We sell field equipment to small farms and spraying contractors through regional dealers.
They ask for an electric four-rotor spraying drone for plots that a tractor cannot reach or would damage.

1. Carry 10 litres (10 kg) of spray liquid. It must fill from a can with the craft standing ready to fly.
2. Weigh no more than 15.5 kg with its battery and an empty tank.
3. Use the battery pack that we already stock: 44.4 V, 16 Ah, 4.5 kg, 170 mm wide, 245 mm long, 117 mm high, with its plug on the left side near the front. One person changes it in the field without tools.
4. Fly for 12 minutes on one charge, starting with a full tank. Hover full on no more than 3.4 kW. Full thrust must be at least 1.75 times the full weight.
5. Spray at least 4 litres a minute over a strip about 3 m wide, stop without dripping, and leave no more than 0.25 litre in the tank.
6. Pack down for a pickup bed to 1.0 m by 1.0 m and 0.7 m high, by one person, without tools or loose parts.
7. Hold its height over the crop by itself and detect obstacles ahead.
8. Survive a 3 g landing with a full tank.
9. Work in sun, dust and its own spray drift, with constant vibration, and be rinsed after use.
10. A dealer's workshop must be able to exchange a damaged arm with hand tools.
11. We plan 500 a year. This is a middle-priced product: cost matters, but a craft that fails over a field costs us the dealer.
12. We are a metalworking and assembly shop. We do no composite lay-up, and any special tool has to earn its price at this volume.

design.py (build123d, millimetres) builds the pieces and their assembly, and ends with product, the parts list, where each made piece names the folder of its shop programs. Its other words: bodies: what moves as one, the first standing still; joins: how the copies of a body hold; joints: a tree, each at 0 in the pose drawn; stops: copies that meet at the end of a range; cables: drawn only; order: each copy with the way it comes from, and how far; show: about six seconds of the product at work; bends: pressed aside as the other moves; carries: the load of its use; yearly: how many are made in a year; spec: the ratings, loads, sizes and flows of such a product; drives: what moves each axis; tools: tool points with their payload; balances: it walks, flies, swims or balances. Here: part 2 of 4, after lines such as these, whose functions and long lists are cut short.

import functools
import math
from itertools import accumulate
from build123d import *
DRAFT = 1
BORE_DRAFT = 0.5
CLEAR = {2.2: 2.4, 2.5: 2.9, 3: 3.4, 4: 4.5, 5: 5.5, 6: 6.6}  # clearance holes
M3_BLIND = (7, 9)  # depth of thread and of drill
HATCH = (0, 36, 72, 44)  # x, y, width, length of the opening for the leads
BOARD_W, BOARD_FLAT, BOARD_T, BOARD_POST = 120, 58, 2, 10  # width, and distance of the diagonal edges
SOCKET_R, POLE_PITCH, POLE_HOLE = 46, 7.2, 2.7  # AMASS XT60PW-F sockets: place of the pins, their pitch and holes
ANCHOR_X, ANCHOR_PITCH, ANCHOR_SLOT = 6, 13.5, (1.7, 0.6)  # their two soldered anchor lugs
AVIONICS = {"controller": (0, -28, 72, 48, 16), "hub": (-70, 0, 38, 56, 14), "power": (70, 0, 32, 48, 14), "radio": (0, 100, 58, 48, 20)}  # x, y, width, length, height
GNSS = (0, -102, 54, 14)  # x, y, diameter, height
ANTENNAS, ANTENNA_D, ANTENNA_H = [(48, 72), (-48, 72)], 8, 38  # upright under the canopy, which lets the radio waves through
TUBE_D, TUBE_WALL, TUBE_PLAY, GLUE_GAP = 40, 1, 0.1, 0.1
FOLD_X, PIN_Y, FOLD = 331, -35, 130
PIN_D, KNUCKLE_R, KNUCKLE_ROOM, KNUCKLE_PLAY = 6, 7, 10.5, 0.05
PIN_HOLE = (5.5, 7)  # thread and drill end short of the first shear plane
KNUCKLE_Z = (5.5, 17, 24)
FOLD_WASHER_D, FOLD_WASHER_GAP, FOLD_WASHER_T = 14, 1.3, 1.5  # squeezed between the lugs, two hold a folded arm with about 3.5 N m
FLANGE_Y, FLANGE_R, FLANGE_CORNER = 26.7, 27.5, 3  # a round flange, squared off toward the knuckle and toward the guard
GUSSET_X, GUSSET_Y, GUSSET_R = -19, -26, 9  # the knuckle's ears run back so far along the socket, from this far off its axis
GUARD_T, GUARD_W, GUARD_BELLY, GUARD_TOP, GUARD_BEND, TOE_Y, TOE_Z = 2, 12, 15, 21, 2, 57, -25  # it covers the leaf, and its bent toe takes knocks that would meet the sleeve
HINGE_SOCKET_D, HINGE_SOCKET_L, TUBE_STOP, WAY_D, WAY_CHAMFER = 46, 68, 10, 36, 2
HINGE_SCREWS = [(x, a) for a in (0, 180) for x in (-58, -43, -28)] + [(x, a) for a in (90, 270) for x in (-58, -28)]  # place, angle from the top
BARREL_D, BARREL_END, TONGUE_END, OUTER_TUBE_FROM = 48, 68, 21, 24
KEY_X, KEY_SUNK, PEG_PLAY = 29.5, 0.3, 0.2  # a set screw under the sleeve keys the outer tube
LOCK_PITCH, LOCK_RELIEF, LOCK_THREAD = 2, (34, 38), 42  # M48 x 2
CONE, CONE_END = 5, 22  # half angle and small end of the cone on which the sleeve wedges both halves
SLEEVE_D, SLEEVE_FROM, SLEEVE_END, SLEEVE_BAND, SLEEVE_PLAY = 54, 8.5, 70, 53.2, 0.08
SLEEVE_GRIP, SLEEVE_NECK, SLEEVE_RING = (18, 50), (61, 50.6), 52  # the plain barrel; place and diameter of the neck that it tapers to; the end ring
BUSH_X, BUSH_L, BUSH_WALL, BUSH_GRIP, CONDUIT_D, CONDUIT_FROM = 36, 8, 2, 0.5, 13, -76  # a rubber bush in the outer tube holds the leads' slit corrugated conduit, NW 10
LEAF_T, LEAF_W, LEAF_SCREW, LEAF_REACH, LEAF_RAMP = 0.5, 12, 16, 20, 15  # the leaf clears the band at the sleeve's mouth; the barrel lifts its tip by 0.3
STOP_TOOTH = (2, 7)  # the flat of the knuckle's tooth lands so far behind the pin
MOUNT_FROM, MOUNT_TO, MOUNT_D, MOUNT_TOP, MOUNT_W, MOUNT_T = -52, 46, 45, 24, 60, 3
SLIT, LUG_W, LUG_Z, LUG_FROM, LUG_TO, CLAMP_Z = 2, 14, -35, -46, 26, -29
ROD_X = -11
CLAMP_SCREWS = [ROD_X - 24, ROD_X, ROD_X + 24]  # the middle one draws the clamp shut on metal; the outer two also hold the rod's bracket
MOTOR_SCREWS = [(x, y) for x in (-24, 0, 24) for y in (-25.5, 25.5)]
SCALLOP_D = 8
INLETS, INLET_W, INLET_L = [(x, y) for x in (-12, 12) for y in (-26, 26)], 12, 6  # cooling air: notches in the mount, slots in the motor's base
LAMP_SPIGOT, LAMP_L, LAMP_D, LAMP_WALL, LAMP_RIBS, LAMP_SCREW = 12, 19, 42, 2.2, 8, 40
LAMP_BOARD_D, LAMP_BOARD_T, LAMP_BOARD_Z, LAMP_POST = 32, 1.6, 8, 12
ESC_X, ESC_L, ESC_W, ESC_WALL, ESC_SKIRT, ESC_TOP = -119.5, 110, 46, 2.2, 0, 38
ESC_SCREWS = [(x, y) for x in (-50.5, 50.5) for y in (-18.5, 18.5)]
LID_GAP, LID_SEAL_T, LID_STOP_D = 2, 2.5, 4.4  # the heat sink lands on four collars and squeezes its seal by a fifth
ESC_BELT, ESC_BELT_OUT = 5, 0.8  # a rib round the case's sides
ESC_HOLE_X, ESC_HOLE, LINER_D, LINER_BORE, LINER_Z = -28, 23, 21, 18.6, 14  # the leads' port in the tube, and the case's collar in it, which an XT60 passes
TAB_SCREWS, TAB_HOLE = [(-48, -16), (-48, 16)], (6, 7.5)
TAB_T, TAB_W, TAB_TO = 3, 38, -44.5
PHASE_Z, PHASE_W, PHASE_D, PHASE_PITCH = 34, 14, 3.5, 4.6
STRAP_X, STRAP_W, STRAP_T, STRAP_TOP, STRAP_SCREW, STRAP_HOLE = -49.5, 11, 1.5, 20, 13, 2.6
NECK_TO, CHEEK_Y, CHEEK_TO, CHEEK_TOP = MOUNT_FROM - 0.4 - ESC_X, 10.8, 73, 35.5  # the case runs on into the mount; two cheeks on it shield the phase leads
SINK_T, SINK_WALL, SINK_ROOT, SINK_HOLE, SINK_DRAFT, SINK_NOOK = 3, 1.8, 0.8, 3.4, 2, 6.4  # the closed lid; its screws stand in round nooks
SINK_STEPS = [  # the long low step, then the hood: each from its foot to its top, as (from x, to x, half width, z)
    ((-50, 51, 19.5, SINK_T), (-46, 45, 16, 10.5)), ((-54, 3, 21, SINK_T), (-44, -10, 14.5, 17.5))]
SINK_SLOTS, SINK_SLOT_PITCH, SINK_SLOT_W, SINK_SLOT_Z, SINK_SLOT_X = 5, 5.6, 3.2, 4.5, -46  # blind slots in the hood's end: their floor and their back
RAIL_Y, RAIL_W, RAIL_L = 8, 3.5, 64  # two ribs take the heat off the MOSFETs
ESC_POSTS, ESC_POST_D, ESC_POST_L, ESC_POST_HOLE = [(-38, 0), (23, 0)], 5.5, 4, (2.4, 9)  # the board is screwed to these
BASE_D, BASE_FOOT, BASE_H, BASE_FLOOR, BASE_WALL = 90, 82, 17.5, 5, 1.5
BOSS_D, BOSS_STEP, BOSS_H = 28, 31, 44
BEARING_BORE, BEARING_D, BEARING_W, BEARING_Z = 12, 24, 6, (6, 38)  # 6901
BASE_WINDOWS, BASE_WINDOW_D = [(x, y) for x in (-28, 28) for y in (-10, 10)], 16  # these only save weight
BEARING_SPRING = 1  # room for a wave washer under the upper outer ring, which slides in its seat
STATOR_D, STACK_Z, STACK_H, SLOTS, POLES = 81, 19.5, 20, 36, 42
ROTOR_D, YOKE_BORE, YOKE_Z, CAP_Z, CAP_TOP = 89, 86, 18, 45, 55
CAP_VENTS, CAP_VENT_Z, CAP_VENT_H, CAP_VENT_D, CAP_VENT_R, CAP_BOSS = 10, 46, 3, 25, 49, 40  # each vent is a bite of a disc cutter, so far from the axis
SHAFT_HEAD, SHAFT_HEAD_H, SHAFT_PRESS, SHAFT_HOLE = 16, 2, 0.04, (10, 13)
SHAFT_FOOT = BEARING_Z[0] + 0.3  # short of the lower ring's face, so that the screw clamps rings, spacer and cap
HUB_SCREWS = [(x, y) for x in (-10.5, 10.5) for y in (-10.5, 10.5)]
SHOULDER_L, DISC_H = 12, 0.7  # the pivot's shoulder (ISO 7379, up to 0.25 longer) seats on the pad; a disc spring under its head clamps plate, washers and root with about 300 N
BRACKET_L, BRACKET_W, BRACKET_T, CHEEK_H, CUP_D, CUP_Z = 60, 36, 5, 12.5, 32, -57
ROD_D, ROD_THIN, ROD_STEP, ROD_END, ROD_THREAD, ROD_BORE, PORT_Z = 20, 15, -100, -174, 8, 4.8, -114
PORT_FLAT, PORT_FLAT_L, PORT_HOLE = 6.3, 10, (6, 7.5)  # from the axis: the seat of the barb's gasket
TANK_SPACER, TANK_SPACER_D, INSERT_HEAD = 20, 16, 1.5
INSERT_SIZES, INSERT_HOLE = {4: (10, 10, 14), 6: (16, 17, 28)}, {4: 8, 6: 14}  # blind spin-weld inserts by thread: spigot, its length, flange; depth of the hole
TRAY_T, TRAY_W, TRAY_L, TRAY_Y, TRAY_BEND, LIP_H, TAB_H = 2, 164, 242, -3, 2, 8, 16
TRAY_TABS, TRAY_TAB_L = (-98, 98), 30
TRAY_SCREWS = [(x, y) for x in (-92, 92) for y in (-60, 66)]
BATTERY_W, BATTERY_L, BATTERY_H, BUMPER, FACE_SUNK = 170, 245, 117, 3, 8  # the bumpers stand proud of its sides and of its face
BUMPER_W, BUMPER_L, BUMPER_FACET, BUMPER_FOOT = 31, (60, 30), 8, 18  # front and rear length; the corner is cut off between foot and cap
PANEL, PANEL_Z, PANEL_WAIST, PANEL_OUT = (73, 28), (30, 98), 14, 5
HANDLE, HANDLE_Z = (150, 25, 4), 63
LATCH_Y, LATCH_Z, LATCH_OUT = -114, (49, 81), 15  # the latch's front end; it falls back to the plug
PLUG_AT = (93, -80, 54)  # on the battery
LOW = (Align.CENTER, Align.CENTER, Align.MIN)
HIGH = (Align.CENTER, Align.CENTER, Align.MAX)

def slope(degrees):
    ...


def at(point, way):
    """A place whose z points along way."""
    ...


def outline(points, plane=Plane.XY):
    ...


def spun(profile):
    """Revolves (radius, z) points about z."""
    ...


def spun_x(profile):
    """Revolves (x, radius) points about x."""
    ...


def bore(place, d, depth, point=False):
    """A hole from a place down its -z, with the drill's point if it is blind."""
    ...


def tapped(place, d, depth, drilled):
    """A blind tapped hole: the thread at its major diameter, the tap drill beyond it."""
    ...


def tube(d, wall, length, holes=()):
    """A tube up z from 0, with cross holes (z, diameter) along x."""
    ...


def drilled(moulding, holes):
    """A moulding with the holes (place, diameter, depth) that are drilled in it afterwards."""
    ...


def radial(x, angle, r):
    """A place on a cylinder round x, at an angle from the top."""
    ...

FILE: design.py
def make_lead_bush():
    """A rim, a web and a hub. It is slit with a knife to go over the conduit"""
    r, hole = TUBE_D / 2 - TUBE_WALL + BUSH_GRIP / 2, (CONDUIT_D - BUSH_GRIP) / 2
    lean = BUSH_L * slope(DRAFT)
    with BuildPart() as bush:
        add(spun([(hole, 0), (r, 0), (r - lean, BUSH_L - 1), (r - 1, BUSH_L), (r - BUSH_WALL + lean, BUSH_L), (r - BUSH_WALL, BUSH_WALL),
                  (hole + BUSH_WALL, BUSH_WALL), (hole + BUSH_WALL - lean, BUSH_L), (hole + lean, BUSH_L)]))
    return bush.part


def cone(x):
    """A point (x, radius) on the cone of the lock."""
    return x, (BARREL_D + SLEEVE_PLAY) / 2 + (CONE_END - x) * slope(CONE)


def tongue_side():
    return [(TONGUE_END, cone(TONGUE_END)[1] - 0.6), cone(TONGUE_END - 0.6), cone(KNUCKLE_R)]


def tongue_bore():
    """The way for the leads, which bend over its chamfer when the arm folds."""
    return [(TONGUE_END, WAY_D / 2 + WAY_CHAMFER), (0, WAY_D / 2 + WAY_CHAMFER), (-WAY_CHAMFER, WAY_D / 2), (-TUBE_STOP, WAY_D / 2)]


def flange_section():
    with BuildSketch() as section:
        Circle(FLANGE_R)
        with Locations((FLANGE_Y, 0)):
            Rectangle(FLANGE_Y - PIN_Y + KNUCKLE_R, 2 * KNUCKLE_Z[2], align=(Align.MAX, Align.CENTER))
            Rectangle(FLANGE_R, 2 * FLANGE_R, align=(Align.MIN, Align.CENTER), mode=Mode.SUBTRACT)
        fillet(section.vertices().filter_by(lambda v: v.X > PIN_Y and abs(abs(v.Y) - KNUCKLE_Z[2]) < 0.01), FLANGE_CORNER)
    return section.sketch


def gusset_side():
    """Seen along the arm, as (y, z): where an ear's edge leaves the socket in a round root, the root's centre, its other end, and the ear's top."""
    r = HINGE_SOCKET_D / 2
    centre = Vector(GUSSET_Y + GUSSET_R, math.sqrt((r + GUSSET_R) ** 2 - (GUSSET_Y + GUSSET_R) ** 2))
    return [(p.X, p.Y) for p in (centre.normalized() * r, centre, centre - (GUSSET_R, 0), Vector(GUSSET_Y, 2 * r))]


def gusset():
    """The ears behind the knuckle."""
    root, _, foot, top = gusset_side()
    back = PIN_Y - KNUCKLE_R
    with BuildPart() as ears:
        with BuildSketch(Plane.YZ):
            with BuildLine():
                Polyline(foot, top, (back, top[1]), (back, 0), (0, 0), root)
                RadiusArc(root, foot, GUSSET_R)
            make_face()
            mirror(about=Plane.XZ)
            Rectangle(-2 * back, 2 * KNUCKLE_Z[2], mode=Mode.INTERSECT)
        extrude(amount=GUSSET_X)
        fillet(ears.edges().filter_by(Axis.Z).group_by(Axis.Y)[0].sort_by(Axis.X)[0], KNUCKLE_R)
    return ears.part


def inner_knuckle():
    with BuildSketch() as knuckle:
        with Locations((0, PIN_Y)):
            Circle(KNUCKLE_R)
            Rectangle(2 * KNUCKLE_R, KNUCKLE_R, align=(Align.CENTER, Align.MIN))
    return knuckle.sketch


def make_inner_hinge():
    k, high, wide = KNUCKLE_R, KNUCKLE_Z[2], 100
    seat = (TUBE_D + GLUE_GAP) / 2
    ears = gusset()
    with BuildPart() as half:
        extrude(Plane.YZ * flange_section(), k, both=True)
        add(spun_x([(-HINGE_SOCKET_L, 0), (-HINGE_SOCKET_L, HINGE_SOCKET_D / 2 - 0.5), (-HINGE_SOCKET_L + 0.5, HINGE_SOCKET_D / 2), (0, HINGE_SOCKET_D / 2),
                    (0, BARREL_D / 2), *tongue_side()[::-1], (TONGUE_END, 0)]))
        Box(wide, wide, wide, align=(Align.MIN, Align.MAX, Align.CENTER), mode=Mode.SUBTRACT)  # room for the outer half; the tongue stays
        with Locations((0, PIN_Y)):
            Box(wide, wide, wide, align=(Align.CENTER, Align.MAX, Align.CENTER), mode=Mode.SUBTRACT)
        extrude(inner_knuckle(), high, both=True)
        add(ears)
        with Locations([(0, PIN_Y + KNUCKLE_ROOM, s * (KNUCKLE_Z[0] + KNUCKLE_Z[1]) / 2) for s in (1, -1)]):
            Box(wide, wide, KNUCKLE_Z[1] - KNUCKLE_Z[0], align=(Align.CENTER, Align.MAX, Align.CENTER), mode=Mode.SUBTRACT)
        add(spun_x([(-HINGE_SOCKET_L, 0), (-HINGE_SOCKET_L, seat + 0.5), (-HINGE_SOCKET_L + 0.5, seat), (-TUBE_STOP, seat), *tongue_bore()[::-1], (TONGUE_END, 0)]), mode=Mode.SUBTRACT)
        add(bore(Pos(0, PIN_Y, high), PIN_D, 2 * high), mode=Mode.SUBTRACT)
        add([bore(radial(x, a, HINGE_SOCKET_D / 2), 3, 5) for x, a in HINGE_SCREWS], mode=Mode.SUBTRACT)  # M3
        add([tapped(at((0, FLANGE_Y, z), (0, 1, 0)), 3, *M3_BLIND) for z in (LEAF_SCREW, -LEAF_SCREW)], mode=Mode.SUBTRACT)
    return half.part


def outer_knuckle():
    """The knuckle seen from above, with the tooth that ends the fold."""
    k = KNUCKLE_R
    heel, tooth = (Vector(-x, KNUCKLE_ROOM).rotate(Axis.Z, FOLD) for x in STOP_TOOTH)
    side = (tooth.normalized() * k).rotate(Axis.Z, math.degrees(math.acos(k / tooth.length)))
    with BuildSketch() as knuckle:
        with BuildLine():
            Polyline((k, 0), (k, k), (-k, k), (-k, 0), heel, tooth, side)
            RadiusArc(side, (k, 0), -k)
        make_face()
    return Pos(0, PIN_Y) * knuckle.sketch


LUG_HIGH = KNUCKLE_Z[1] - FOLD_WASHER_GAP
BARREL_FLANGE = SLEEVE_BAND / 2


def barrel_side():
    """The outer half's turned outline, from its end to its flange."""
    r, root = BARREL_D / 2, BARREL_D / 2 - 0.7 * LOCK_PITCH
    return [(BARREL_END, root), (BARREL_END - 1.4, r), (LOCK_RELIEF[1], r), (LOCK_RELIEF[1], root), (LOCK_RELIEF[0], root), (LOCK_RELIEF[0], r),
            cone(CONE_END + SLEEVE_PLAY / 2 / slope(CONE)), cone(KNUCKLE_R)]


def make_outer_hinge():
    k, wide, seat = KNUCKLE_R, 100, (TUBE_D + GLUE_GAP) / 2
    with BuildPart() as half:
        add(spun_x([(0, 0), (BARREL_END, 0), *barrel_side(), (k, BARREL_FLANGE), (0, BARREL_FLANGE)]))
        Box(k, -PIN_Y - k, 2 * LUG_HIGH, align=(Align.MIN, Align.MAX, Align.CENTER))
        extrude(outer_knuckle(), LUG_HIGH, both=True)
        with Locations((TONGUE_END, 0)):
            Box(wide, wide, wide, align=(Align.MAX, Align.MIN, Align.CENTER), mode=Mode.SUBTRACT)  # room for the tongue
        with Locations((0, PIN_Y + KNUCKLE_ROOM)):
            Box(wide, wide, 2 * (KNUCKLE_Z[0] + KNUCKLE_PLAY), align=(Align.CENTER, Align.MAX, Align.CENTER), mode=Mode.SUBTRACT)
        add(spun_x([(0, 0), (0, WAY_D / 2 + WAY_CHAMFER), (WAY_CHAMFER, WAY_D / 2), (OUTER_TUBE_FROM, WAY_D / 2), (OUTER_TUBE_FROM, seat),
                    (BARREL_END - 0.5, seat), (BARREL_END, seat + 0.5), (BARREL_END, 0)]), mode=Mode.SUBTRACT)
        add(bore(Pos(0, PIN_Y, LUG_HIGH), PIN_D, 2 * LUG_HIGH), mode=Mode.SUBTRACT)
        add(bore(radial(KEY_X, 0, BARREL_D / 2), 4, 6), mode=Mode.SUBTRACT)  # M4
    return half.part


def sleeve_side():
    """The sleeve's turned outline: a band and a ramp for the leaf, the barrel, a taper to the end ring."""
    band, ring, (x, neck) = SLEEVE_BAND / 2, SLEEVE_RING / 2, SLEEVE_NECK
    return [(SLEEVE_FROM, band - 0.3), (SLEEVE_FROM + 0.6, band), (LEAF_RAMP, band), *((end, SLEEVE_D / 2) for end in SLEEVE_GRIP),
            (x, neck / 2), (x + 2, ring), (SLEEVE_END - 0.5, ring), (SLEEVE_END, ring - 0.5)]


def sleeve_bore():
    return [(SLEEVE_FROM, cone(SLEEVE_FROM)[1] + 0.4), cone(SLEEVE_FROM + 0.8), cone(CONE_END), (LOCK_THREAD, cone(CONE_END)[1])]


def make_lock_sleeve():
    r = BARREL_D / 2
    with BuildPart() as sleeve:
        add(spun_x([*sleeve_side(), (SLEEVE_END, r), (LOCK_THREAD, r), *sleeve_bore()[::-1]]))
    return sleeve.part


def make_sleeve_leaf():
    with BuildPart() as leaf:
        with BuildSketch() as flat:
            RectangleRounded(LEAF_W, 2 * LEAF_SCREW + 9, 3)
            Rectangle(LEAF_REACH, 8, align=(Align.MIN, Align.CENTER))
            fillet(flat.vertices().filter_by(lambda v: abs(v.Y) < 5), 1.5)
            with Locations((0, LEAF_SCREW), (0, -LEAF_SCREW)):
                Circle(CLEAR[3] / 2, mode=Mode.SUBTRACT)
        extrude(amount=LEAF_T)
    return leaf.part


def guard_cheek():
    """The guard's upright, with x along the arm and y up."""
    half = GUARD_W / 2
    with BuildSketch() as cheek:
        with BuildLine():
            for s in (1, -1):
                ThreePointArc((s * half, -GUARD_TOP), (s * GUARD_BELLY / 2, 0), (s * half, GUARD_TOP))
                Line((-half, s * GUARD_TOP), (half, s * GUARD_TOP))
        make_face()
        fillet(cheek.vertices().group_by(Axis.Y)[-1], 3)
        with Locations((0, LEAF_SCREW), (0, -LEAF_SCREW)):
            Circle(CLEAR[3] / 2, mode=Mode.SUBTRACT)
    return cheek.sketch


GUARD_Y = FLANGE_Y + LEAF_T


def make_hinge_guard():
    inside, outside = (GUARD_Y + GUARD_T, TOE_Z), (GUARD_Y, TOE_Z - GUARD_T)
    with BuildPart() as guard:
        extrude(Plane.XZ.offset(-inside[0]) * guard_cheek(), GUARD_T)
        with BuildSketch(Plane.YZ) as toe:
            Polygon((GUARD_Y, -GUARD_TOP), outside, (TOE_Y, outside[1]), (TOE_Y, TOE_Z), inside, (inside[0], -GUARD_TOP), align=None)
            for corner, r in ((inside, GUARD_BEND), (outside, GUARD_BEND + GUARD_T)):
                fillet(toe.vertices().sort_by_distance(corner)[0], r)
        extrude(amount=GUARD_W / 2, both=True)
        fillet(guard.edges().filter_by(Axis.Z).group_by(Axis.Y)[-1], GUARD_BEND)
    return guard.part


PIN_R, PIN_HEAD, PIN_HEAD_H, PIN_RELIEF = PIN_D / 2 - 0.02, 9, 1.5, (2.8, 2)  # the relief's radius and width


def pin_side():
    h, (neck, width) = KNUCKLE_Z[2], PIN_RELIEF
    return [(PIN_HEAD / 2, -h - PIN_HEAD_H), (PIN_HEAD / 2, -h), (neck, -h), (neck, width - h), (PIN_R, width - h), (PIN_R, h - 0.4), (PIN_R - 0.4, h)]


def make_hinge_pin():
    h = KNUCKLE_Z[2]
    with BuildPart() as pin:
        add(spun([(0, -h - PIN_HEAD_H), *pin_side(), (0, h)]))
        add(tapped(Pos(0, 0, h), 3, *PIN_HOLE), mode=Mode.SUBTRACT)
    return pin.part


# ---------------------------------------------------------------- motor unit
def mount_section():
    with BuildSketch() as section:
        Circle(MOUNT_D / 2)
        with Locations((0, MOUNT_TOP)):
            Rectangle(MOUNT_W, MOUNT_T, align=(Align.CENTER, Align.MAX))
            Rectangle(TAB_W, MOUNT_TOP, align=(Align.CENTER, Align.MAX))
        Rectangle(LUG_W, -LUG_Z, align=(Align.CENTER, Align.MAX))
        fillet(section.vertices(), 0.6)
    return section.sketch


LUG_ROOT = -MOUNT_D / 2


def inlets(length):
    """Slots that run outward from the places of the air inlets."""
    with BuildSketch() as slots:
        with Locations([(x, y + math.copysign(length / 2, y)) for x, y in INLETS]):
            SlotCenterToCenter(length, INLET_W, rotation=90)
    return slots.sketch


def make_motor_mount():
    r = (TUBE_D + TUBE_PLAY) / 2
    with BuildPart() as mount:
        extrude(Plane.YZ.offset(MOUNT_FROM) * mount_section(), MOUNT_TO - MOUNT_FROM)
        add(spun_x([(MOUNT_FROM, 0), (MOUNT_FROM, r + 0.5), (MOUNT_FROM + 0.5, r), (MOUNT_TO, r), (MOUNT_TO, 0)]), mode=Mode.SUBTRACT)
        Box(200, SLIT, 50, align=HIGH, mode=Mode.SUBTRACT)
        for x, side in ((LUG_FROM, Align.MAX), (LUG_TO, Align.MIN)):
            with Locations((x, 0, LUG_ROOT)):
                Box(50, 50, 50, align=(side, Align.CENTER, Align.MAX), mode=Mode.SUBTRACT)
        for x in CLAMP_SCREWS:
            add([bore(at((x, -LUG_W / 2, CLAMP_Z), (0, -1, 0)), CLEAR[4], LUG_W / 2), bore(at((x, 0, CLAMP_Z), (0, -1, 0)), 4, LUG_W / 2)], mode=Mode.SUBTRACT)
        for x, y in MOTOR_SCREWS:
            add([bore(Pos(x, y, MOUNT_TOP), CLEAR[3], MOUNT_T), bore(Pos(x, y, MOUNT_TOP - MOUNT_T), SCALLOP_D, 50)], mode=Mode.SUBTRACT)
        extrude(Pos(0, 0, MOUNT_TOP) * inlets(MOUNT_W), -MOUNT_T, mode=Mode.SUBTRACT)
        add([tapped(Pos(x, y, MOUNT_TOP), 3, *TAB_HOLE) for x, y in TAB_SCREWS], mode=Mode.SUBTRACT)
        add([bore(radial(LAMP_SCREW, a, MOUNT_D / 2), 2.5, 5) for a in (90, 270)], mode=Mode.SUBTRACT)  # M2.5
    return mount.part


BEARING_SEATS = (BEARING_D - 0.02, BEARING_D + 0.02)  # for two 6901: the lower is N7, still tight at 80 C, and takes the thrust; the upper is G7
BEARING_SHOULDERS = (BEARING_Z[0] + BEARING_W, BEARING_Z[1] - BEARING_SPRING)
BEARING_STOP = BEARING_D / 2 - 1.2  # the shoulders touch the outer rings only


def make_motor_base():
    r, (seat, slide), (low, high) = BASE_D / 2, (d / 2 for d in BEARING_SEATS), BEARING_SHOULDERS
    with BuildPart() as base:
        add(spun([(seat + 0.4, 0), (BASE_FOOT / 2, 0), (r, r - BASE_FOOT / 2), (r, BASE_H), (r - BASE_WALL, BASE_H), (r - BASE_WALL, BASE_FLOOR), (BOSS_STEP / 2, BASE_FLOOR),
                  (BOSS_STEP / 2, STACK_Z), (BOSS_D / 2, STACK_Z), (BOSS_D / 2, BOSS_H - 0.5), (BOSS_D / 2 - 0.5, BOSS_H), (slide + 0.4, BOSS_H), (slide, BOSS_H - 0.4),
                  (slide, high), (BEARING_STOP, high), (BEARING_STOP, low), (seat, low), (seat, 0.4)]))
        extrude(inlets(INLET_L), BASE_FLOOR, mode=Mode.SUBTRACT)
        add([bore(Pos(x, y, BASE_FLOOR), BASE_WINDOW_D, BASE_FLOOR) for x, y in BASE_WINDOWS], mode=Mode.SUBTRACT)
        add([bore(Pos(x, y, BASE_FLOOR), 3, BASE_FLOOR) for x, y in MOTOR_SCREWS], mode=Mode.SUBTRACT)  # M3
        with Locations((-r, 0, BASE_FLOOR + 1)):
            Box(10, PHASE_W, BASE_H, align=LOW, mode=Mode.SUBTRACT)  # the phase leads come in here
    return base.part


CAP_SPIGOT, CAP_PRESS, CAP_SKIRT, CAP_ROOF, CAP_CROWN, RING_SEAT = 5, 0.08, 41.5, 52.5, 36, 15.4
CAP_LAND, CAP_RAMP = 1.5, 0.3  # the pressed land centres the magnet ring; retaining compound in the gap below it carries the torque


def spigot_side():
    """The unbroken seat of the magnet ring, from its lead-in to its shoulder."""
    r, bond, end, land = (YOKE_BORE + CAP_PRESS) / 2, (YOKE_BORE - GLUE_GAP) / 2, CAP_Z - CAP_SPIGOT, CAP_Z - CAP_LAND
    return [(bond - 0.3, end), (bond, end + 0.6), (bond, land - CAP_RAMP), (r, land), (r, CAP_Z), (ROTOR_D / 2, CAP_Z)]


def make_rotor_cap():
    r, hole = ROTOR_D / 2, BEARING_BORE / 2
    with BuildPart() as cap:
        add(spun([(hole, BOSS_H), (RING_SEAT / 2, BOSS_H), (RING_SEAT / 2, CAP_Z + 1), (CAP_BOSS / 2, CAP_Z + 1), (CAP_BOSS / 2, CAP_ROOF), (CAP_SKIRT, CAP_ROOF), (CAP_SKIRT, CAP_Z - CAP_SPIGOT),
                  *spigot_side(), (r, CAP_TOP - 2), (CAP_CROWN, CAP_TOP), (hole + 0.4, CAP_TOP), (hole, CAP_TOP - 0.4)]))
        with Locations((0, 0, CAP_VENT_Z)), PolarLocations(CAP_VENT_R, CAP_VENTS):
            Cylinder(CAP_VENT_D / 2, CAP_VENT_H, align=LOW, mode=Mode.SUBTRACT)
        add([bore(Pos(x, y, CAP_TOP), 4, CAP_TOP - CAP_Z - 1) for x, y in HUB_SCREWS], mode=Mode.SUBTRACT)  # M4
    return cap.part


def shaft_side():
    r, tight = BEARING_BORE / 2, (BEARING_BORE + SHAFT_PRESS) / 2
    return [(r - 0.5, SHAFT_FOOT), (r, SHAFT_FOOT + 0.5), (r, BOSS_H), (tight, BOSS_H + 1), (tight, CAP_TOP), (SHAFT_HEAD / 2, CAP_TOP), (SHAFT_HEAD / 2, CAP_TOP + SHAFT_HEAD_H - 0.4), (SHAFT_HEAD / 2 - 0.4, CAP_TOP + SHAFT_HEAD_H)]


def make_motor_shaft():
    with BuildPart() as shaft:
        add(spun([(0, SHAFT_FOOT), *shaft_side(), (0, CAP_TOP + SHAFT_HEAD_H)]))
        add(tapped(at((0, 0, SHAFT_FOOT), (0, 0, -1)), 5, *SHAFT_HOLE), mode=Mode.SUBTRACT)
    return shaft.part


SPACER_L, SPACER_D, SPACER_BORE = BEARING_Z[1] - BEARING_Z[0] - BEARING_W, 15, 12.2


def make_bearing_spacer():
    return tube(SPACER_D, (SPACER_D - SPACER_BORE) / 2, SPACER_L)


def drafted_box(length, width, corner, z0, z1, grow=0.0):
    """A rounded box from z0 to z1, which is widest at z0; grow widens it there."""
    lean = abs(z1 - z0) * slope(BORE_DRAFT + 0.1)
    ends = [Pos(0, 0, z) * Face(Wire.make_rect(length + 2 * g, width + 2 * g)) for z, g in ((z0, grow), (z1, grow - lean))]
    return Solid.make_loft([f.fillet_2d(corner + g, f.vertices()).outer_wire() for f, g in zip(ends, (grow, grow - lean))], ruled=True)


ESC_FLOOR = TUBE_D / 2 + ESC_WALL
STRAP_HALF = ESC_W / 2 - 0.1
ESC_RIM, NOTCH_W, NOTCH_Z, NOTCH_DRAFT = ESC_TOP - LID_GAP, 17, PHASE_Z - 3, 2
PHASES = (-PHASE_PITCH, 0, PHASE_PITCH)


def controller_room():
    with BuildPart() as room:
        add(drafted_box(ESC_L, ESC_W, 4, ESC_TOP, ESC_FLOOR, -ESC_WALL))
        fillet(room.edges().group_by(Axis.Z)[0], ESC_WALL / 2)
        with Locations([(x, y, ESC_FLOOR) for x, y in ESC_SCREWS]):
            Cone(3.2, 3, ESC_TOP - ESC_FLOOR, align=LOW, mode=Mode.SUBTRACT)
    return room.part


def controller_case_moulding():
    neck = NECK_TO - ESC_L / 2
    with BuildPart() as saddle:
        add(drafted_box(ESC_L, ESC_W, 4, ESC_SKIRT, TUBE_D / 2, -ESC_WALL - 0.25))
        fillet(saddle.edges().group_by(Axis.Z)[-1], ESC_WALL / 2)
        add(Pos(NECK_TO - (neck + ESC_WALL) / 2, 0) * drafted_box(neck + ESC_WALL, ESC_W, 4, ESC_SKIRT, MOUNT_TOP, -ESC_WALL - 0.25))
        fillet(saddle.edges().group_by(Axis.Z)[-1], ESC_WALL / 2)
        with BuildSketch(Plane.XY.offset(TUBE_D / 2)):
            with Locations([(STRAP_X - 2, s * ESC_W / 2) for s in (1, -1)]):
                Rectangle(14, 10.6)  # pads for the strap's screws
        extrude(amount=STRAP_SCREW - 3.5 - TUBE_D / 2, taper=DRAFT, mode=Mode.SUBTRACT)
    with BuildPart() as case:
        add([drafted_box(ESC_L, ESC_W, 4, MOUNT_TOP, ESC_RIM), Pos(neck / 2, 0) * drafted_box(ESC_L + neck, ESC_W, 4, MOUNT_TOP, ESC_SKIRT)])
        with Locations([(x, y, ESC_RIM) for x, y in ESC_SCREWS]):
            Cylinder(LID_STOP_D / 2, LID_GAP, align=LOW)
        with BuildSketch(Plane.XY.offset(MOUNT_TOP)):
            RectangleRounded(ESC_L - 8, ESC_W + 2 * ESC_BELT_OUT, ESC_BELT_OUT)
        extrude(amount=ESC_BELT, taper=4)
        with BuildSketch(Plane.XY.offset(MOUNT_TOP)):
            with Locations((TAB_TO - ESC_X, 0)):
                RectangleRounded(30, ESC_W, 3, align=(Align.MAX, Align.CENTER))
            with Locations([(x - ESC_X, y) for x, y in TAB_SCREWS]):
                Circle(CLEAR[3] / 2, mode=Mode.SUBTRACT)
        extrude(amount=TAB_T, taper=DRAFT)
        with BuildSketch(Plane.XY.offset(MOUNT_TOP + TAB_T)):
            with Locations((CHEEK_TO, CHEEK_Y), (CHEEK_TO, -CHEEK_Y)):
                Rectangle(CHEEK_TO - ESC_L / 2 + 1, 2, align=(Align.MAX, Align.CENTER))
        extrude(amount=CHEEK_TOP - MOUNT_TOP - TAB_T, taper=DRAFT)
        near = case.edges().filter_by(lambda e: e.center().X > ESC_L / 2 - 0.5 and abs(e.center().Y) < CHEEK_Y + 2 and e.center().X < CHEEK_TO + 0.5)
        fillet(near.filter_by(lambda e: abs(e.center().Z - MOUNT_TOP - TAB_T) < 0.01 or e.center().X < ESC_L / 2 and MOUNT_TOP + TAB_T < e.center().Z < CHEEK_TOP - 1), 1)  # the cheeks' roots
        add([controller_room(), saddle.part], mode=Mode.SUBTRACT)
        Cylinder(TUBE_D / 2 - 0.02, 2 * ESC_L, rotation=(0, 90, 0), mode=Mode.SUBTRACT)
        with BuildSketch(Plane.YZ.offset(ESC_L / 2)):
            with Locations((0, ESC_TOP)):
                Trapezoid(NOTCH_W, ESC_TOP - NOTCH_Z, 90 - NOTCH_DRAFT, rotation=180, align=(Align.CENTER, Align.MIN))
        extrude(amount=2 * ESC_WALL, both=True, mode=Mode.SUBTRACT)
        with Locations((ESC_HOLE_X, 0, LINER_Z)):
            Cone(LINER_D / 2, LINER_D / 2 + 0.1, TUBE_D / 2 + 1 - LINER_Z, align=LOW)
            Cone(LINER_BORE / 2 + 0.1, LINER_BORE / 2, ESC_FLOOR - LINER_Z, align=LOW, mode=Mode.SUBTRACT)
        with Locations([(x, y, ESC_TOP) for x, y in ESC_SCREWS]):
            Cone(1.1, 1.25, ESC_TOP - ESC_FLOOR - 0.5, align=HIGH, mode=Mode.SUBTRACT)
    return case.part


CASE_HOLES = [(at((STRAP_X, s * ESC_W / 2, STRAP_SCREW), (0, s, 0)), 1.8, 7) for s in (1, -1)]


def make_controller_case():
    return drilled(controller_case_moulding(), CASE_HOLES)


def phase_holes():
    r = PHASE_D / 2 - 0.15
    return [Pos(0, y, PHASE_Z) * spun_x([(ESC_L / 2 - 2 * ESC_WALL, 0), (ESC_L / 2 - 2 * ESC_WALL, r), (ESC_L / 2, r), (ESC_L / 2, 0)]) for y in PHASES]


def make_controller_seal():
    """A frame on the case's rim, with a block that fills the notch and grips the phase leads."""
    with BuildPart() as seal:
        with BuildSketch(Plane.XY.offset(ESC_RIM)):
            RectangleRounded(ESC_L - 0.3, ESC_W - 0.3, 3.85)
            RectangleRounded(ESC_L - 2 * ESC_WALL, ESC_W - 2 * ESC_WALL, 4 - ESC_WALL, mode=Mode.SUBTRACT)
            with Locations(ESC_SCREWS):
                Circle(3.2)
                Circle(LID_STOP_D / 2 + 0.1, mode=Mode.SUBTRACT)
        extrude(amount=LID_SEAL_T)
        with BuildSketch(Plane.XY.offset(ESC_RIM)):
            with Locations((ESC_L / 2 - ESC_WALL, 0)):
                Rectangle(ESC_WALL - 0.15, NOTCH_W + 0.4, align=(Align.MIN, Align.CENTER))
        extrude(amount=NOTCH_Z - 0.3 - ESC_RIM, taper=NOTCH_DRAFT)
        add(phase_holes(), mode=Mode.SUBTRACT)
    return seal.part

def sink_step(foot, top, wall, behind=None):
    """A step of the lid with sloping sides and round edges, or with a wall the room under it, which may start behind the slots."""
    lean = [(b - a) / (top[3] - foot[3]) for a, b in zip(foot[:3], top[:3])]
    with BuildPart() as step:
        for z in (-1 if wall else foot[3] - 0.5, top[3] - wall):
            x0, x1, half = (a + k * (z - foot[3]) + s * wall * math.hypot(1, k) for a, k, s in zip(foot, lean, (1, -1, -1)))
            x0 = x0 if behind is None else behind + z * slope(SINK_DRAFT)
            with BuildSketch(Plane.XY.offset(z)), Locations(((x0 + x1) / 2, 0)):
                Rectangle(x1 - x0, 2 * half)
        loft(ruled=True)
        fillet(step.edges().filter_by(lambda e: e.center().Z > foot[3]), 1 if wall else 2)
    return step.part


def sink_nooks(wall):
    r, z = SINK_NOOK / 2 + wall, 0 if wall else SINK_T
    with BuildPart() as nooks:
        with BuildSketch(Plane.XY.offset(z)):
            with Locations([(x + math.copysign(10, x), y + math.copysign(10, y)) for x, y in ESC_SCREWS]):
                RectangleRounded(20 + 2 * r, 20 + 2 * r, r)
        extrude(amount=20, taper=-SINK_DRAFT)
    return nooks.part


def sink_room():
    with BuildPart() as rails:
        with BuildSketch(), Locations((0, RAIL_Y), (0, -RAIL_Y)):
            SlotOverall(RAIL_L, RAIL_W)
        extrude(amount=20, taper=-SINK_DRAFT)
    with BuildPart() as room:
        add([sink_step(*step, SINK_WALL, SINK_SLOT_X + SINK_WALL + past) for step, past in zip(SINK_STEPS, (10, 0))])
        add(sink_nooks(SINK_WALL), mode=Mode.SUBTRACT)
        before = room.part
        add(rails.part, mode=Mode.SUBTRACT)
        fillet(new_edges(before, rails.part, combined=room.part), SINK_ROOT)
    return room.part


def heat_sink_casting():
    with BuildPart() as slots:
        with BuildSketch(Plane.XY.offset(SINK_SLOT_Z)):
            with Locations((SINK_SLOT_X, 0)), GridLocations(0, SINK_SLOT_PITCH, 1, SINK_SLOTS):
                RectangleRounded(20, SINK_SLOT_W, 1, align=(Align.MAX, Align.CENTER))
        extrude(amount=20, taper=-SINK_DRAFT)
        fillet(slots.edges().group_by(Axis.Z)[0], SINK_ROOT)
    with BuildPart() as steps:
        add([sink_step(*step, 0) for step in SINK_STEPS])
        add([sink_nooks(0), slots.part], mode=Mode.SUBTRACT)
    with BuildPart() as sink:
        with BuildSketch():
            RectangleRounded(ESC_L, ESC_W, 4)
        extrude(amount=SINK_T, taper=SINK_DRAFT)
        add(steps.part)
        add(sink_room(), mode=Mode.SUBTRACT)
        for (x, y), (_, top) in zip(ESC_POSTS, SINK_STEPS[::-1]):
            height = ESC_POST_L + top[3] - SINK_WALL / 2
            with Locations((x, y, -ESC_POST_L)):
                Cone(ESC_POST_D / 2, ESC_POST_D / 2 + height * slope(SINK_DRAFT), height, align=LOW)
    return sink.part


SINK_HOLES = [*((Pos(x, y, SINK_T), SINK_HOLE, SINK_T + 1) for x, y in ESC_SCREWS), *((at((x, y, -ESC_POST_L), (0, 0, -1)), *ESC_POST_HOLE) for x, y in ESC_POSTS)]


def make_heat_sink():
    return drilled(heat_sink_casting(), SINK_HOLES)


STRAP_CENTRE = STRAP_HALF - TUBE_D / 2


def make_controller_strap():
    with BuildPart() as strap:
        with BuildSketch(Plane.YZ):
            with Locations((0, STRAP_CENTRE)):
                for r, mode in ((STRAP_HALF + STRAP_T, Mode.ADD), (STRAP_HALF, Mode.SUBTRACT)):
                    Circle(r, mode=mode)
                    Rectangle(2 * r, 2 * STRAP_TOP, align=(Align.CENTER, Align.MIN), mode=mode)
        extrude(amount=STRAP_W / 2, both=True)
        split(bisect_by=Plane.XY.offset(STRAP_TOP), keep=Keep.BOTTOM)
        add(bore(at((0, ESC_W, STRAP_SCREW), (0, 1, 0)), STRAP_HOLE, 2 * ESC_W), mode=Mode.SUBTRACT)
    return strap.part


LAMP_SEAT = LAMP_BOARD_Z + LAMP_BOARD_T


def lamp_room(wall=LAMP_WALL):
    r = TUBE_D / 2 - wall
    with BuildPart() as room:
        add(spun([(0, -LAMP_SPIGOT), (r, -LAMP_SPIGOT), (r - 0.3, LAMP_L - wall), (0, LAMP_L - wall)]))
        fillet(room.edges().group_by(Axis.Z)[-1], 2)
    return room.part


def lamp_cap_moulding():
    r = TUBE_D / 2
    with BuildPart() as cap:
        add(spun([(0, -LAMP_SPIGOT), (r - 0.15, -LAMP_SPIGOT), (r - 0.02, 0), (LAMP_D / 2, 0), (LAMP_D / 2 - 0.8, LAMP_L), (0, LAMP_L)]))
        fillet(cap.edges().group_by(Axis.Z)[-1], 4)
        with BuildSketch():
            with PolarLocations(LAMP_D / 2 - 0.5, LAMP_RIBS):
                Rectangle(4, 3)
        extrude(amount=LAMP_L - 5, taper=2)
        add(lamp_room(), mode=Mode.SUBTRACT)
        with Locations([(0, y, LAMP_SEAT) for y in (LAMP_POST, -LAMP_POST)]):
            Cone(2.2, 2.35, LAMP_L - LAMP_SEAT - 1, align=LOW)
            Cone(0.92, 0.85, 6.5, align=LOW, mode=Mode.SUBTRACT)
    return cap.part


LAMP_HOLES = [(at((s * TUBE_D / 2, 0, LAMP_SCREW - MOUNT_TO), (s, 0, 0)), 2.5 + PEG_PLAY, 4) for s in (1, -1)]  # the screws stand in these as pegs


def make_lamp_cap():
    return drilled(lamp_cap_moulding(), LAMP_HOLES)


def make_lamp_board():
    with BuildPart() as board:
        with BuildSketch():
            Circle(LAMP_BOARD_D / 2)
            with Locations((0, LAMP_POST), (0, -LAMP_POST)):
                Circle(CLEAR[2.2] / 2, mode=Mode.SUBTRACT)
        extrude(amount=LAMP_BOARD_T)
    return board.part


# ---------------------------------------------------------------- drop rod
ROD_TOP, CUP_FLOOR, EAR_T, EAR_L, EAR_PLAY = CUP_Z + 1, CUP_Z + 5, 3, 18, 0.3


def rod_bracket_moulding():
    r = CUP_D / 2
    with BuildPart() as bracket:
        with BuildSketch(Plane.XY.offset(LUG_Z)):
            RectangleRounded(BRACKET_L + 2, BRACKET_W, 5)
        extrude(amount=-BRACKET_T, taper=2)
        add(spun([(0, LUG_Z), (r, LUG_Z), (r - 1.5, CUP_Z + 1), (r - 2.5, CUP_Z), (0, CUP_Z)]))
        with BuildSketch(Plane.XY.offset(LUG_Z)):
            with Locations((0, EAR_PLAY / 2)), GridLocations(BRACKET_L - EAR_L, LUG_W + EAR_PLAY + EAR_T, 2, 2):
                Rectangle(EAR_L, EAR_T)  # ears on both sides of the mount's lug
        extrude(amount=CHEEK_H, taper=BORE_DRAFT)
        add(spun([(0, LUG_Z), (r - 2.5, LUG_Z), (r - 3.8, CUP_FLOOR + 1), (r - 4.8, CUP_FLOOR), (CLEAR[5] / 2, CUP_FLOOR), (CLEAR[5] / 2, ROD_TOP),
                  (ROD_D / 2 + 0.05, ROD_TOP), (ROD_D / 2 + 0.15, CUP_Z), (0, CUP_Z)]), mode=Mode.SUBTRACT)
    return bracket.part


EAR_HOLES = [(at((x - ROD_X, -LUG_W / 2 - EAR_T, CLAMP_Z), (0, -1, 0)), 4 + EAR_PLAY, LUG_W + 2 * EAR_T + 1) for x in CLAMP_SCREWS[::2]]


def make_rod_bracket():
    return drilled(rod_bracket_moulding(), EAR_HOLES)


NIPPLE_D, ROD_TIP, ROD_DRILLED, ROD_HOLE = 12, ROD_END - ROD_THREAD, 69, (12, 15)  # M12 x 1


def rod_side():
    r = NIPPLE_D / 2
    return [(r - 0.8, ROD_TIP), (r, ROD_TIP + 0.8), (r, ROD_END - 2), (r - 0.7, ROD_END - 2), (r - 0.7, ROD_END), (ROD_THIN / 2, ROD_END), (ROD_THIN / 2, ROD_STEP), (ROD_D / 2 - 1, ROD_STEP), (ROD_D / 2, ROD_STEP + 1), (ROD_D / 2, ROD_TOP)]


def make_drop_rod():
    with BuildPart() as rod:
        add(spun([(0, ROD_TIP), *rod_side(), (0, ROD_TOP)]))
        add(tapped(Pos(0, 0, ROD_TOP), 5, *ROD_HOLE), mode=Mode.SUBTRACT)
        add(bore(at((0, 0, ROD_TIP), (0, 0, -1)), ROD_BORE, ROD_DRILLED, point=True), mode=Mode.SUBTRACT)
        with Locations((-PORT_FLAT, 0, PORT_Z)):
            Box(ROD_D, ROD_D, PORT_FLAT_L, align=(Align.MAX, Align.CENTER, Align.CENTER), mode=Mode.SUBTRACT)
        add(tapped(at((-PORT_FLAT, 0, PORT_Z), (-1, 0, 0)), 5, *PORT_HOLE), mode=Mode.SUBTRACT)  # for the hose barb
    return rod.part


# ---------------------------------------------------------------- battery tray
TRAY_GAP, LIP_GAP, TRAY_LIP_W = 2, 0.5, 130


def tray_floor():
    with BuildSketch() as floor:
        Rectangle(TRAY_W, TRAY_L)
        for y in {y for _, y in TRAY_SCREWS}:
            with Locations((0, y)):
                SlotCenterToCenter(2 * TRAY_SCREWS[-1][0], 14)
        with Locations(TRAY_SCREWS):
            Circle(CLEAR[4] / 2, mode=Mode.SUBTRACT)
        with GridLocations(116, 20, 2, 10):
            SlotOverall(22, 7, mode=Mode.SUBTRACT)
        with GridLocations(20, 104, 4, 2):
            SlotOverall(84, 9, rotation=90, mode=Mode.SUBTRACT)
    return floor.sketch


def upstand(width, height, flat):
    """A flange that leaves the floor's edge along +x, runs flat and bends up."""
    with BuildPart() as flange:
        with BuildSketch(Plane.XZ) as side:
            Rectangle(flat + TRAY_BEND + TRAY_T, height, align=(Align.MIN, Align.MIN))
            with Locations((0, TRAY_T)):
                Rectangle(flat + TRAY_BEND, height, align=(Align.MIN, Align.MIN), mode=Mode.SUBTRACT)
            fillet(side.vertices().filter_by(lambda v: v.X > 1 and v.Y < 0.1), TRAY_BEND + TRAY_T)
            fillet(side.vertices().filter_by(lambda v: v.X > 1 and abs(v.Y - TRAY_T) < 0.1), TRAY_BEND)
        extrude(amount=width / 2, both=True)
    return flange.part


def make_battery_tray():
    with BuildPart() as tray:
        extrude(tray_floor(), TRAY_T)
        add([Rot(0, 0, a) * Pos(TRAY_W / 2, y) * upstand(TRAY_TAB_L, TAB_H, TRAY_GAP) for a in (0, 180) for y in TRAY_TABS])
        add([Rot(0, 0, a) * Pos(TRAY_L / 2, 0) * upstand(TRAY_LIP_W, LIP_H + TRAY_T, LIP_GAP) for a in (90, 270)])
    return tray.part


# ---------------------------------------------------------------- bought: fasteners and bearings
def shank(d, length):
    return [(0, -length), (0.38 * d, -length), (d / 2, 0.12 * d - length), (d / 2, 0)]


def key_socket(across, z, depth):
    with BuildPart() as socket:
        with BuildSketch(Plane.XY.offset(z)):
            RegularPolygon(across / 2, 6, major_radius=False)
        extrude(amount=-depth)
    return socket.part


def make_cap_screw(d, length):
    r = {2.5: 4.5, 3: 5.5, 4: 7, 5: 8.5}[d] / 2
    with BuildPart() as screw:
        add(spun([*shank(d, length), (r, 0), (r, 0.9 * d), (r - 0.1 * d, d), (0, d)]))
        add(key_socket({2.5: 2, 3: 2.5, 4: 3, 5: 4}[d], d, 0.55 * d), mode=Mode.SUBTRACT)
    return screw.part


def make_button_screw(d, length):
    r, k = min(0.95 * d, 5.25), 0.55 * d
    with BuildPart() as screw:
        with BuildSketch(Plane.XZ):
            with BuildLine():
                Polyline((0.39 * d, k), (0, k), *shank(d, length), (r, 0), (r, 0.15 * k))
                ThreePointArc((r, 0.15 * k), (0.72 * d, 0.66 * k), (0.39 * d, k))
            make_face()
        revolve(axis=Axis.Z)
        add(key_socket({2.5: 1.5, 3: 2, 4: 2.5, 5: 3, 6: 4}[d], k, 0.6 * k), mode=Mode.SUBTRACT)
    return screw.part


def make_set_screw():
    with BuildPart() as screw:
        add(spun([*shank(4, 5), (0, 0)]))
        add(key_socket(2, 0, 1.95), mode=Mode.SUBTRACT)
    return screw.part


def make_tapping_screw(d, length):
    r, k = 0.95 * d, 0.83 * d
    with BuildPart() as screw:
        add(spun([(0, -length), (0.1 * d, -length), (d / 2, 0.8 * d - length), (d / 2, 0), (r, 0), (r, 0.58 * k), (0.62 * d, k), (0, k)]))
        with Locations((0, 0, k)):
            for turn in (0, 90):
                Box(d, 0.2 * d, 0.55 * k, rotation=(0, 0, turn), align=HIGH, mode=Mode.SUBTRACT)
    return screw.part


def make_pivot_screw():
    top = SHOULDER_L + 5.5
    with BuildPart() as screw:
        add(spun([(0, -11), (2.4, -11), (3, -10.4), (3, -2.6), (2.3, -2.6), (2.3, 0), (4, 0), (4, SHOULDER_L), (6.5, SHOULDER_L), (6.5, top - 0.5), (6, top), (0, top)]))
        add(key_socket(4, top, 3.3), mode=Mode.SUBTRACT)
    return screw.part


def hexagon(across, hole, height):
    with BuildPart() as part:
        with BuildSketch():
            RegularPolygon(across / 2, 6, major_radius=False)
            Circle(hole / 2, mode=Mode.SUBTRACT)
        extrude(amount=height)
    return part.part


def make_lock_nut():
    with BuildPart() as nut:
        add(hexagon(5.5, 3, 2.4))
        add(spun([(1.5, 2.4), (2.6, 2.4), (2.6, 3.5), (2.2, 4), (1.5, 4)]))
    return nut.part


def make_ring(hole, d, height):
    return tube(d, (d - hole) / 2, height)


def make_board_post():
    across = 5.5
    with BuildPart() as post:
        Cylinder(0.59 * across, BOARD_POST, align=LOW)
        chamfer(post.edges().filter_by(GeomType.CIRCLE), 0.08 * across)
        add(Rot(0, 0, 30) * hexagon(across, 3, BOARD_POST), mode=Mode.INTERSECT)
    return post.part


def make_clinch_nut():
    with BuildPart() as nut:
        add(spun([(1.25, -0.9), (2.1, -0.9), (2.1, 0), (3.15, 0), (3.15, 1.5), (1.25, 1.5)]))
    return nut.part


def make_disc_spring():
    hole, r, t = 4.1, 8, 0.6  # DIN 2093 B 16, as fitted
    with BuildPart() as spring:
        add(spun([(hole, DISC_H - t), (r, 0), (r, t), (hole, DISC_H)]))
    return spring.part


def make_tank_insert(thread):
    """A closed HDPE plug round a brass thread that stands flush with its face. Spigot and flange are spin-welded to the wall."""
    d, depth, flange = INSERT_SIZES[thread]
    with BuildPart() as insert:
        Cylinder(d / 2, depth, align=HIGH)
        chamfer(insert.edges().group_by(Axis.Z)[0], 1)
        Cylinder(flange / 2, INSERT_HEAD, align=LOW)
        add(bore(Pos(0, 0, INSERT_HEAD), thread, INSERT_HEAD + INSERT_HOLE[thread]), mode=Mode.SUBTRACT)
    return insert.part


def make_bearing_outer():
    r = BEARING_D / 2
    with BuildPart() as ring:
        add(spun([(8.1, 0.3), (10.1, 0.3), (10.1, 0), (r, 0), (r, BEARING_W), (10.1, BEARING_W), (10.1, BEARING_W - 0.3), (8.1, BEARING_W - 0.3)]))
    return ring.part


# ---------------------------------------------------------------- bought: drive and electrics
COIL_R, COIL_END = (26.5, 38.5), 3.5


def make_stator():
    with BuildPart() as stator:
        with Locations((0, 0, STACK_Z)):
            Cylinder(STATOR_D / 2, STACK_H, align=LOW)
        add(Pos(0, 0, STACK_Z - COIL_END) * make_ring(2 * COIL_R[0], 2 * COIL_R[1], STACK_H + 2 * COIL_END))
        with BuildSketch():
            Circle(BOSS_D / 2 + 0.025)
            with PolarLocations(20, 8):
                Circle(4)
            with PolarLocations(COIL_R[0] + 1, SLOTS):
                Rectangle(STATOR_D, 1, align=(Align.MIN, Align.CENTER))
        extrude(amount=CAP_Z, mode=Mode.SUBTRACT)
    return stator.part


def make_magnet_ring():
    with BuildPart() as ring:
        add(Pos(0, 0, YOKE_Z) * make_ring(YOKE_BORE, ROTOR_D, CAP_Z - YOKE_Z))
        with Locations((0, 0, STACK_Z)), PolarLocations(STATOR_D / 2 + 0.5, POLES):
            Box(2.5, 5, STACK_H, align=(Align.MIN, Align.CENTER, Align.MIN))
    return ring.part


XT60, XT60_NOSE, PLUG_END = (16, 8.4), (7.5, 15.5), 24  # an AMASS XT60: width and height; from the socket's pins to both ends of its nose, and to the back of the plug


def xt60_body(x0, x1, shrink=0.0):
    """The keyed section of the plug: two corners are cut."""
    w, h = XT60[0] / 2 - shrink, XT60[1] - shrink
    section = [(w, shrink), (w, h), (2.5 - w, h), (-w, h - 2.5), (-w, shrink + 2.5), (2.5 - w, shrink)]
    return Solid.extrude(outline(section, Plane.YZ.offset(x0)), (x1 - x0, 0, 0))


def make_power_socket():
    with BuildPart() as socket:
        add([xt60_body(-2, XT60_NOSE[0]), xt60_body(*XT60_NOSE, 1)])
        with Locations((0, POLE_PITCH / 2), (0, -POLE_PITCH / 2)):
            Cylinder(POLE_HOLE / 2 - 0.1, BOARD_T + 1, align=HIGH)
        with Locations((ANCHOR_X, ANCHOR_PITCH / 2), (ANCHOR_X, -ANCHOR_PITCH / 2)):
            Box(1.2, 0.4, 2 * BOARD_T + 2)
    return socket.part


def make_power_plug():
    with BuildPart() as plug:
        add(xt60_body(XT60_NOSE[0], PLUG_END))
        add(xt60_body(XT60_NOSE[0], XT60_NOSE[1] + 0.5, 1.02), mode=Mode.SUBTRACT)
    return plug.part


ESC_BOARD_Z, ESC_BOARD_L = ESC_TOP - ESC_POST_L, 92
ESC_UNDER = ESC_BOARD_Z - 1.6
ESC_SOCKET = Pos(ESC_HOLE_X - XT60[1] / 2, 0, ESC_UNDER) * Rot(0, 90, 0)  # looks down through the collar
SMALL_PLUG_X, SMALL_PLUG_Z = 6.6, ESC_UNDER - 9


def make_speed_controller():
    """The board with its XT60 socket."""
    with BuildPart() as esc:
        with Locations((0, 0, ESC_BOARD_Z)):
            Box(ESC_BOARD_L, 36, ESC_BOARD_Z - ESC_UNDER, align=HIGH)
            with GridLocations(11, 16, 6, 2):
                Box(8, 10, ESC_TOP - ESC_BOARD_Z, align=LOW)  # MOSFETs, under a thermal pad
        with Locations([(2, y, ESC_UNDER - 3.8) for y in (-10, 0, 10)]):
            Cylinder(4, 24, rotation=(0, 90, 0))
        add([ESC_SOCKET * xt60_body(0, XT60_NOSE[0]), ESC_SOCKET * xt60_body(*XT60_NOSE, 1)])
        with Locations([(ESC_HOLE_X + s * SMALL_PLUG_X, 0, SMALL_PLUG_Z) for s in (1, -1)]):
            Box(4, 7, ESC_UNDER - SMALL_PLUG_Z, align=LOW)
        with Locations((ESC_BOARD_L / 2, 0, PHASE_Z)):
            Box(14, 3 * PHASE_PITCH + 3, 6, align=(Align.MAX, Align.CENTER, Align.CENTER))
        add([bore(Pos(x, y, ESC_BOARD_Z), SINK_HOLE, ESC_BOARD_Z - ESC_UNDER) for x, y in ESC_POSTS], mode=Mode.SUBTRACT)
    return esc.part


def make_gland(leads, d):
    """An M20 gland on its sealing ring, with an insert that grips each lead."""
    with BuildPart() as gland:
        add(spun([(0, -8), (10, -8), (10, 0), (12.4, 0), (12.4, 1), (10.6, 1), (10.6, 11), (12, 11), (12, 22), (8.6, 27), (0, 27)]))
        add([Pos(0, 0, z) * hexagon(25, 20, height) for z, height in ((1, 5.5), (11, 9))])
        with Locations(leads):
            Cylinder(d / 2, 60, mode=Mode.SUBTRACT)
    return gland.part


TANK_SOCKET_TOP, TANK_SOCKET_NOSE, TANK_PLUG_END = 14, -16, -48


def make_tank_socket():
    """A sealed panel socket, fitted from inside like the gland."""
    with BuildPart() as socket:
        add(spun([(0, -8), (10, -8), (10, 0), (12.4, 0), (12.4, 1), (8, 1), (8, TANK_SOCKET_TOP), (0, TANK_SOCKET_TOP)]))
        add(Pos(0, 0, 1) * hexagon(25, 16, 4))
        add(bore(Pos(0, 0, -8), 12, -8 - TANK_SOCKET_NOSE))
    return socket.part


def make_tank_plug():
    with BuildPart() as plug:
        add(spun([(6, -9), (8, -9), (8, -22), (7, -23), (7.5, -26), (7.5, TANK_PLUG_END + 6), (6.5, TANK_PLUG_END), (0, TANK_PLUG_END), (0, TANK_SOCKET_NOSE), (6, TANK_SOCKET_NOSE)]))
    return plug.part


def make_antenna():
    with BuildPart() as antenna:
        Cylinder(ANTENNA_D / 2, ANTENNA_H, align=LOW)
        fillet(antenna.edges().group_by(Axis.Z)[-1], 3)
        Cylinder(9, 2, align=LOW)
    return antenna.part


def make_module(name):
    """A cased module with a row of sockets on the side toward the opening in the plate."""
    x, y, width, length, height = AVIONICS[name]
    with BuildPart() as module:
        with BuildSketch():
            RectangleRounded(width, length, 4)
        extrude(amount=height)
        chamfer(module.edges().group_by(Axis.Z)[-1], 1)
        way = Vector(0, math.copysign(1, HATCH[1] - y), 0) if not x else Vector(-math.copysign(1, x), 0, 0)
        face = Plane((way.X * width / 2, way.Y * length / 2, height / 2), x_dir=way.cross(Vector(0, 0, 1)), z_dir=way)
        with BuildSketch(face), GridLocations(12, 0, int((length if x else width) / 14), 1):
            Rectangle(9, 5)
        extrude(amount=4)  # keyed plugs in their sockets
        if name == "radio":
            with BuildSketch(Plane.XY.offset(height)):
                Circle(15)
                Circle(6, mode=Mode.SUBTRACT)
                with PolarLocations(10, 7):
                    Rectangle(14, 1.5, rotation=25, mode=Mode.SUBTRACT)  # the fan's blades
            extrude(amount=-5, mode=Mode.SUBTRACT)
    return module.part


def make_gnss():
    with BuildPart() as puck:
        Cylinder(GNSS[2] / 2, GNSS[3], align=LOW)
        fillet(puck.edges().group_by(Axis.Z)[-1], 6)
    return puck.part


def bumper(length):
    """A corner guard, with the corner at the origin and the pack toward -x, +y."""
    f, h = BUMPER_FACET, BATTERY_H
    with BuildPart() as guard:
        Box(BUMPER_W, length, h, align=(Align.MAX, Align.MIN, Align.MIN))
        chamfer(guard.edges().group_by(Axis.Z)[-1].filter_by(lambda e: min(abs(e.center().X), abs(e.center().Y)) < 1), f - 1)
        chamfer(guard.edges().filter_by(Axis.Z), 2)
        facet = [(f, BUMPER_FOOT - f), (-f / 1.4, BUMPER_FOOT + f), (-f / 1.4, h - BUMPER_FOOT - f), (f, h - BUMPER_FOOT + f)]
        extrude(outline(facet, Plane.XZ.rotated((0, 0, -45))), 2 * f, both=True, mode=Mode.SUBTRACT)
    return guard.part


def bow_tie(inset=0.0):
    (w, h), waist = (size / 2 - inset for size in PANEL), PANEL_WAIST / 2 - inset
    half = [(5 + inset / 2, -waist), (13 + inset / 2, -h), (w, -h), (w, h), (13 + inset / 2, h), (5 + inset / 2, waist)]
    with BuildSketch() as panel:
        Polygon(*half, *((-x, -y) for x, y in half), align=None)
        fillet(panel.vertices().filter_by(lambda v: abs(v.X) > w - 1), 4 - inset / 2)
    return panel.sketch


HANDLE_STUDS = [at((s * (BATTERY_W - BUMPER_W - BUMPER_FACET) / 2, -BATTERY_L / 2, HANDLE_Z), (0, 1, 0)) for s in (1, -1)]
LATCH_STUDS = [at((BATTERY_W / 2, LATCH_Y + 12, z), (-1, 0, 0)) for z in (LATCH_Z[0] + 6, LATCH_Z[1] - 6)]
BUTTON = at((BATTERY_W / 2 + LATCH_OUT, PLUG_AT[1] - 8.5, PLUG_AT[2] - 4), (1, 0, 0))


def studs(places):
    """Headed studs, by which the pack's case holds its fittings"""
    return [place * spun([(0, 0), (2.5, 0), (2.5, 3), (4.5, 3), (4.5, 5), (0, 5)]) for place in places]


def make_battery():
    w, length, h = BATTERY_W / 2, BATTERY_L / 2, BATTERY_H
    front = Plane.XZ.offset(length - FACE_SUNK)
    with BuildPart() as battery:
        add([Pos(w, -length) * bumper(BUMPER_L[0]), Pos(w, length) * bumper(BUMPER_L[1]).mirror(Plane.XZ)])
        with BuildSketch(Plane.YZ.offset(w - BUMPER)):
            for y, size in ((-19, 78), (72, 34)):
                with Locations((y, PANEL_Z[0] - 6), (y, PANEL_Z[1] - 8)):
                    RectangleRounded(size, PANEL[1], 4)  # side panels, clear of the belt
        extrude(amount=2, taper=25)
        mirror(about=Plane.YZ)
        with BuildSketch(front) as end:
            Rectangle(BATTERY_W - 2 * BUMPER, h - 1, align=(Align.CENTER, Align.MIN))
            fillet(end.vertices().group_by(Axis.Y)[-1], 4)
        extrude(amount=FACE_SUNK + BUMPER - BATTERY_L)
        for z in PANEL_Z:
            extrude(front * Pos(0, z) * bow_tie(), PANEL_OUT)
            extrude(front.offset(PANEL_OUT) * Pos(0, z) * bow_tie(2.5), -2, mode=Mode.SUBTRACT)
        with Locations(front * Pos(-18, PANEL_Z[1])):
            Cylinder(8, PANEL_OUT + 1, align=LOW)  # the gauge's button in its ring, and its four lamps
            with Locations((0, 0, PANEL_OUT - 1)):
                add(make_ring(8, 11, 2), mode=Mode.SUBTRACT)
            with Locations((33, 0)), GridLocations(10, 0, 4, 1):
                Cylinder(2, PANEL_OUT, align=LOW)
        sill = [(-w + BUMPER_W - 2, 0), (-14, 0), (-5, 9), (5, 9), (14, 0), (w - BUMPER_W + 2, 0), (w - BUMPER_W + 2, 12), (12, 12), (4, 19), (-4, 19), (-12, 12), (-w + BUMPER_W - 2, 12)]
        extrude(outline(sill, front), FACE_SUNK - 2, dir=(0, -1, 0))
        notch = [(-10, h), (-4, h - 8), (4, h - 8), (10, h)]
        extrude(outline(notch, front), FACE_SUNK, dir=(0, 1, 0), mode=Mode.SUBTRACT)
        add(studs(HANDLE_STUDS + LATCH_STUDS), mode=Mode.SUBTRACT)
    return battery.part


def make_battery_handle():
    """A band from bumper to bumper, with room for the fingers behind it."""
    length, height, thick = HANDLE
    with BuildPart() as handle:
        with BuildSketch(Plane.XZ.offset(BATTERY_L / 2)), Locations((0, HANDLE_Z)):
            RectangleRounded(length, height, 3)
        extrude(amount=thick)
        chamfer(handle.edges().group_by(Axis.Y)[0], 1.5)
        add(studs(HANDLE_STUDS))
    return handle.part


def make_battery_latch():
    """The framed, ribbed block on the front corner that takes the plug and locks it."""
    _, y, z = PLUG_AT
    side, button = Plane.YZ.offset(BATTERY_W / 2), make_latch_button()
    with BuildSketch() as shape:
        Polygon((LATCH_Y, LATCH_Z[0]), (y - 14, z - 15), (y, z - 15), (y, z + 18), (y - 16, LATCH_Z[1]), (LATCH_Y, LATCH_Z[1]), align=None)
        fillet(shape.vertices(), 3.5)
    with BuildSketch() as field:
        add(shape.sketch)
        offset(amount=-3)
        with Locations((LATCH_Y + 14, z)), GridLocations(5, 0, 3, 1):
            Rectangle(2, BATTERY_H, mode=Mode.SUBTRACT)
    with BuildPart() as latch:
        extrude(side * shape.sketch, LATCH_OUT + 2)
        extrude(side.offset(LATCH_OUT) * field.sketch, 2, mode=Mode.SUBTRACT)
        with Locations(PLUG_AT):
            Box(8, 24, 22, mode=Mode.SUBTRACT)
        add(studs(LATCH_STUDS))
        add(button, mode=Mode.SUBTRACT)
    return latch.part


def make_latch_button():
    with BuildPart() as button:
        add(BUTTON * spun([(0, -2.4), (5.5, -2.4), (5.5, -1.2), (4.5, -1.2), (4.5, 5), (0, 5)]))  # its flange keeps it in the latch
        fillet(button.edges().group_by(Axis.X)[-1], 1.5)
    return button.part


BATTERY_PLUG_L = 42
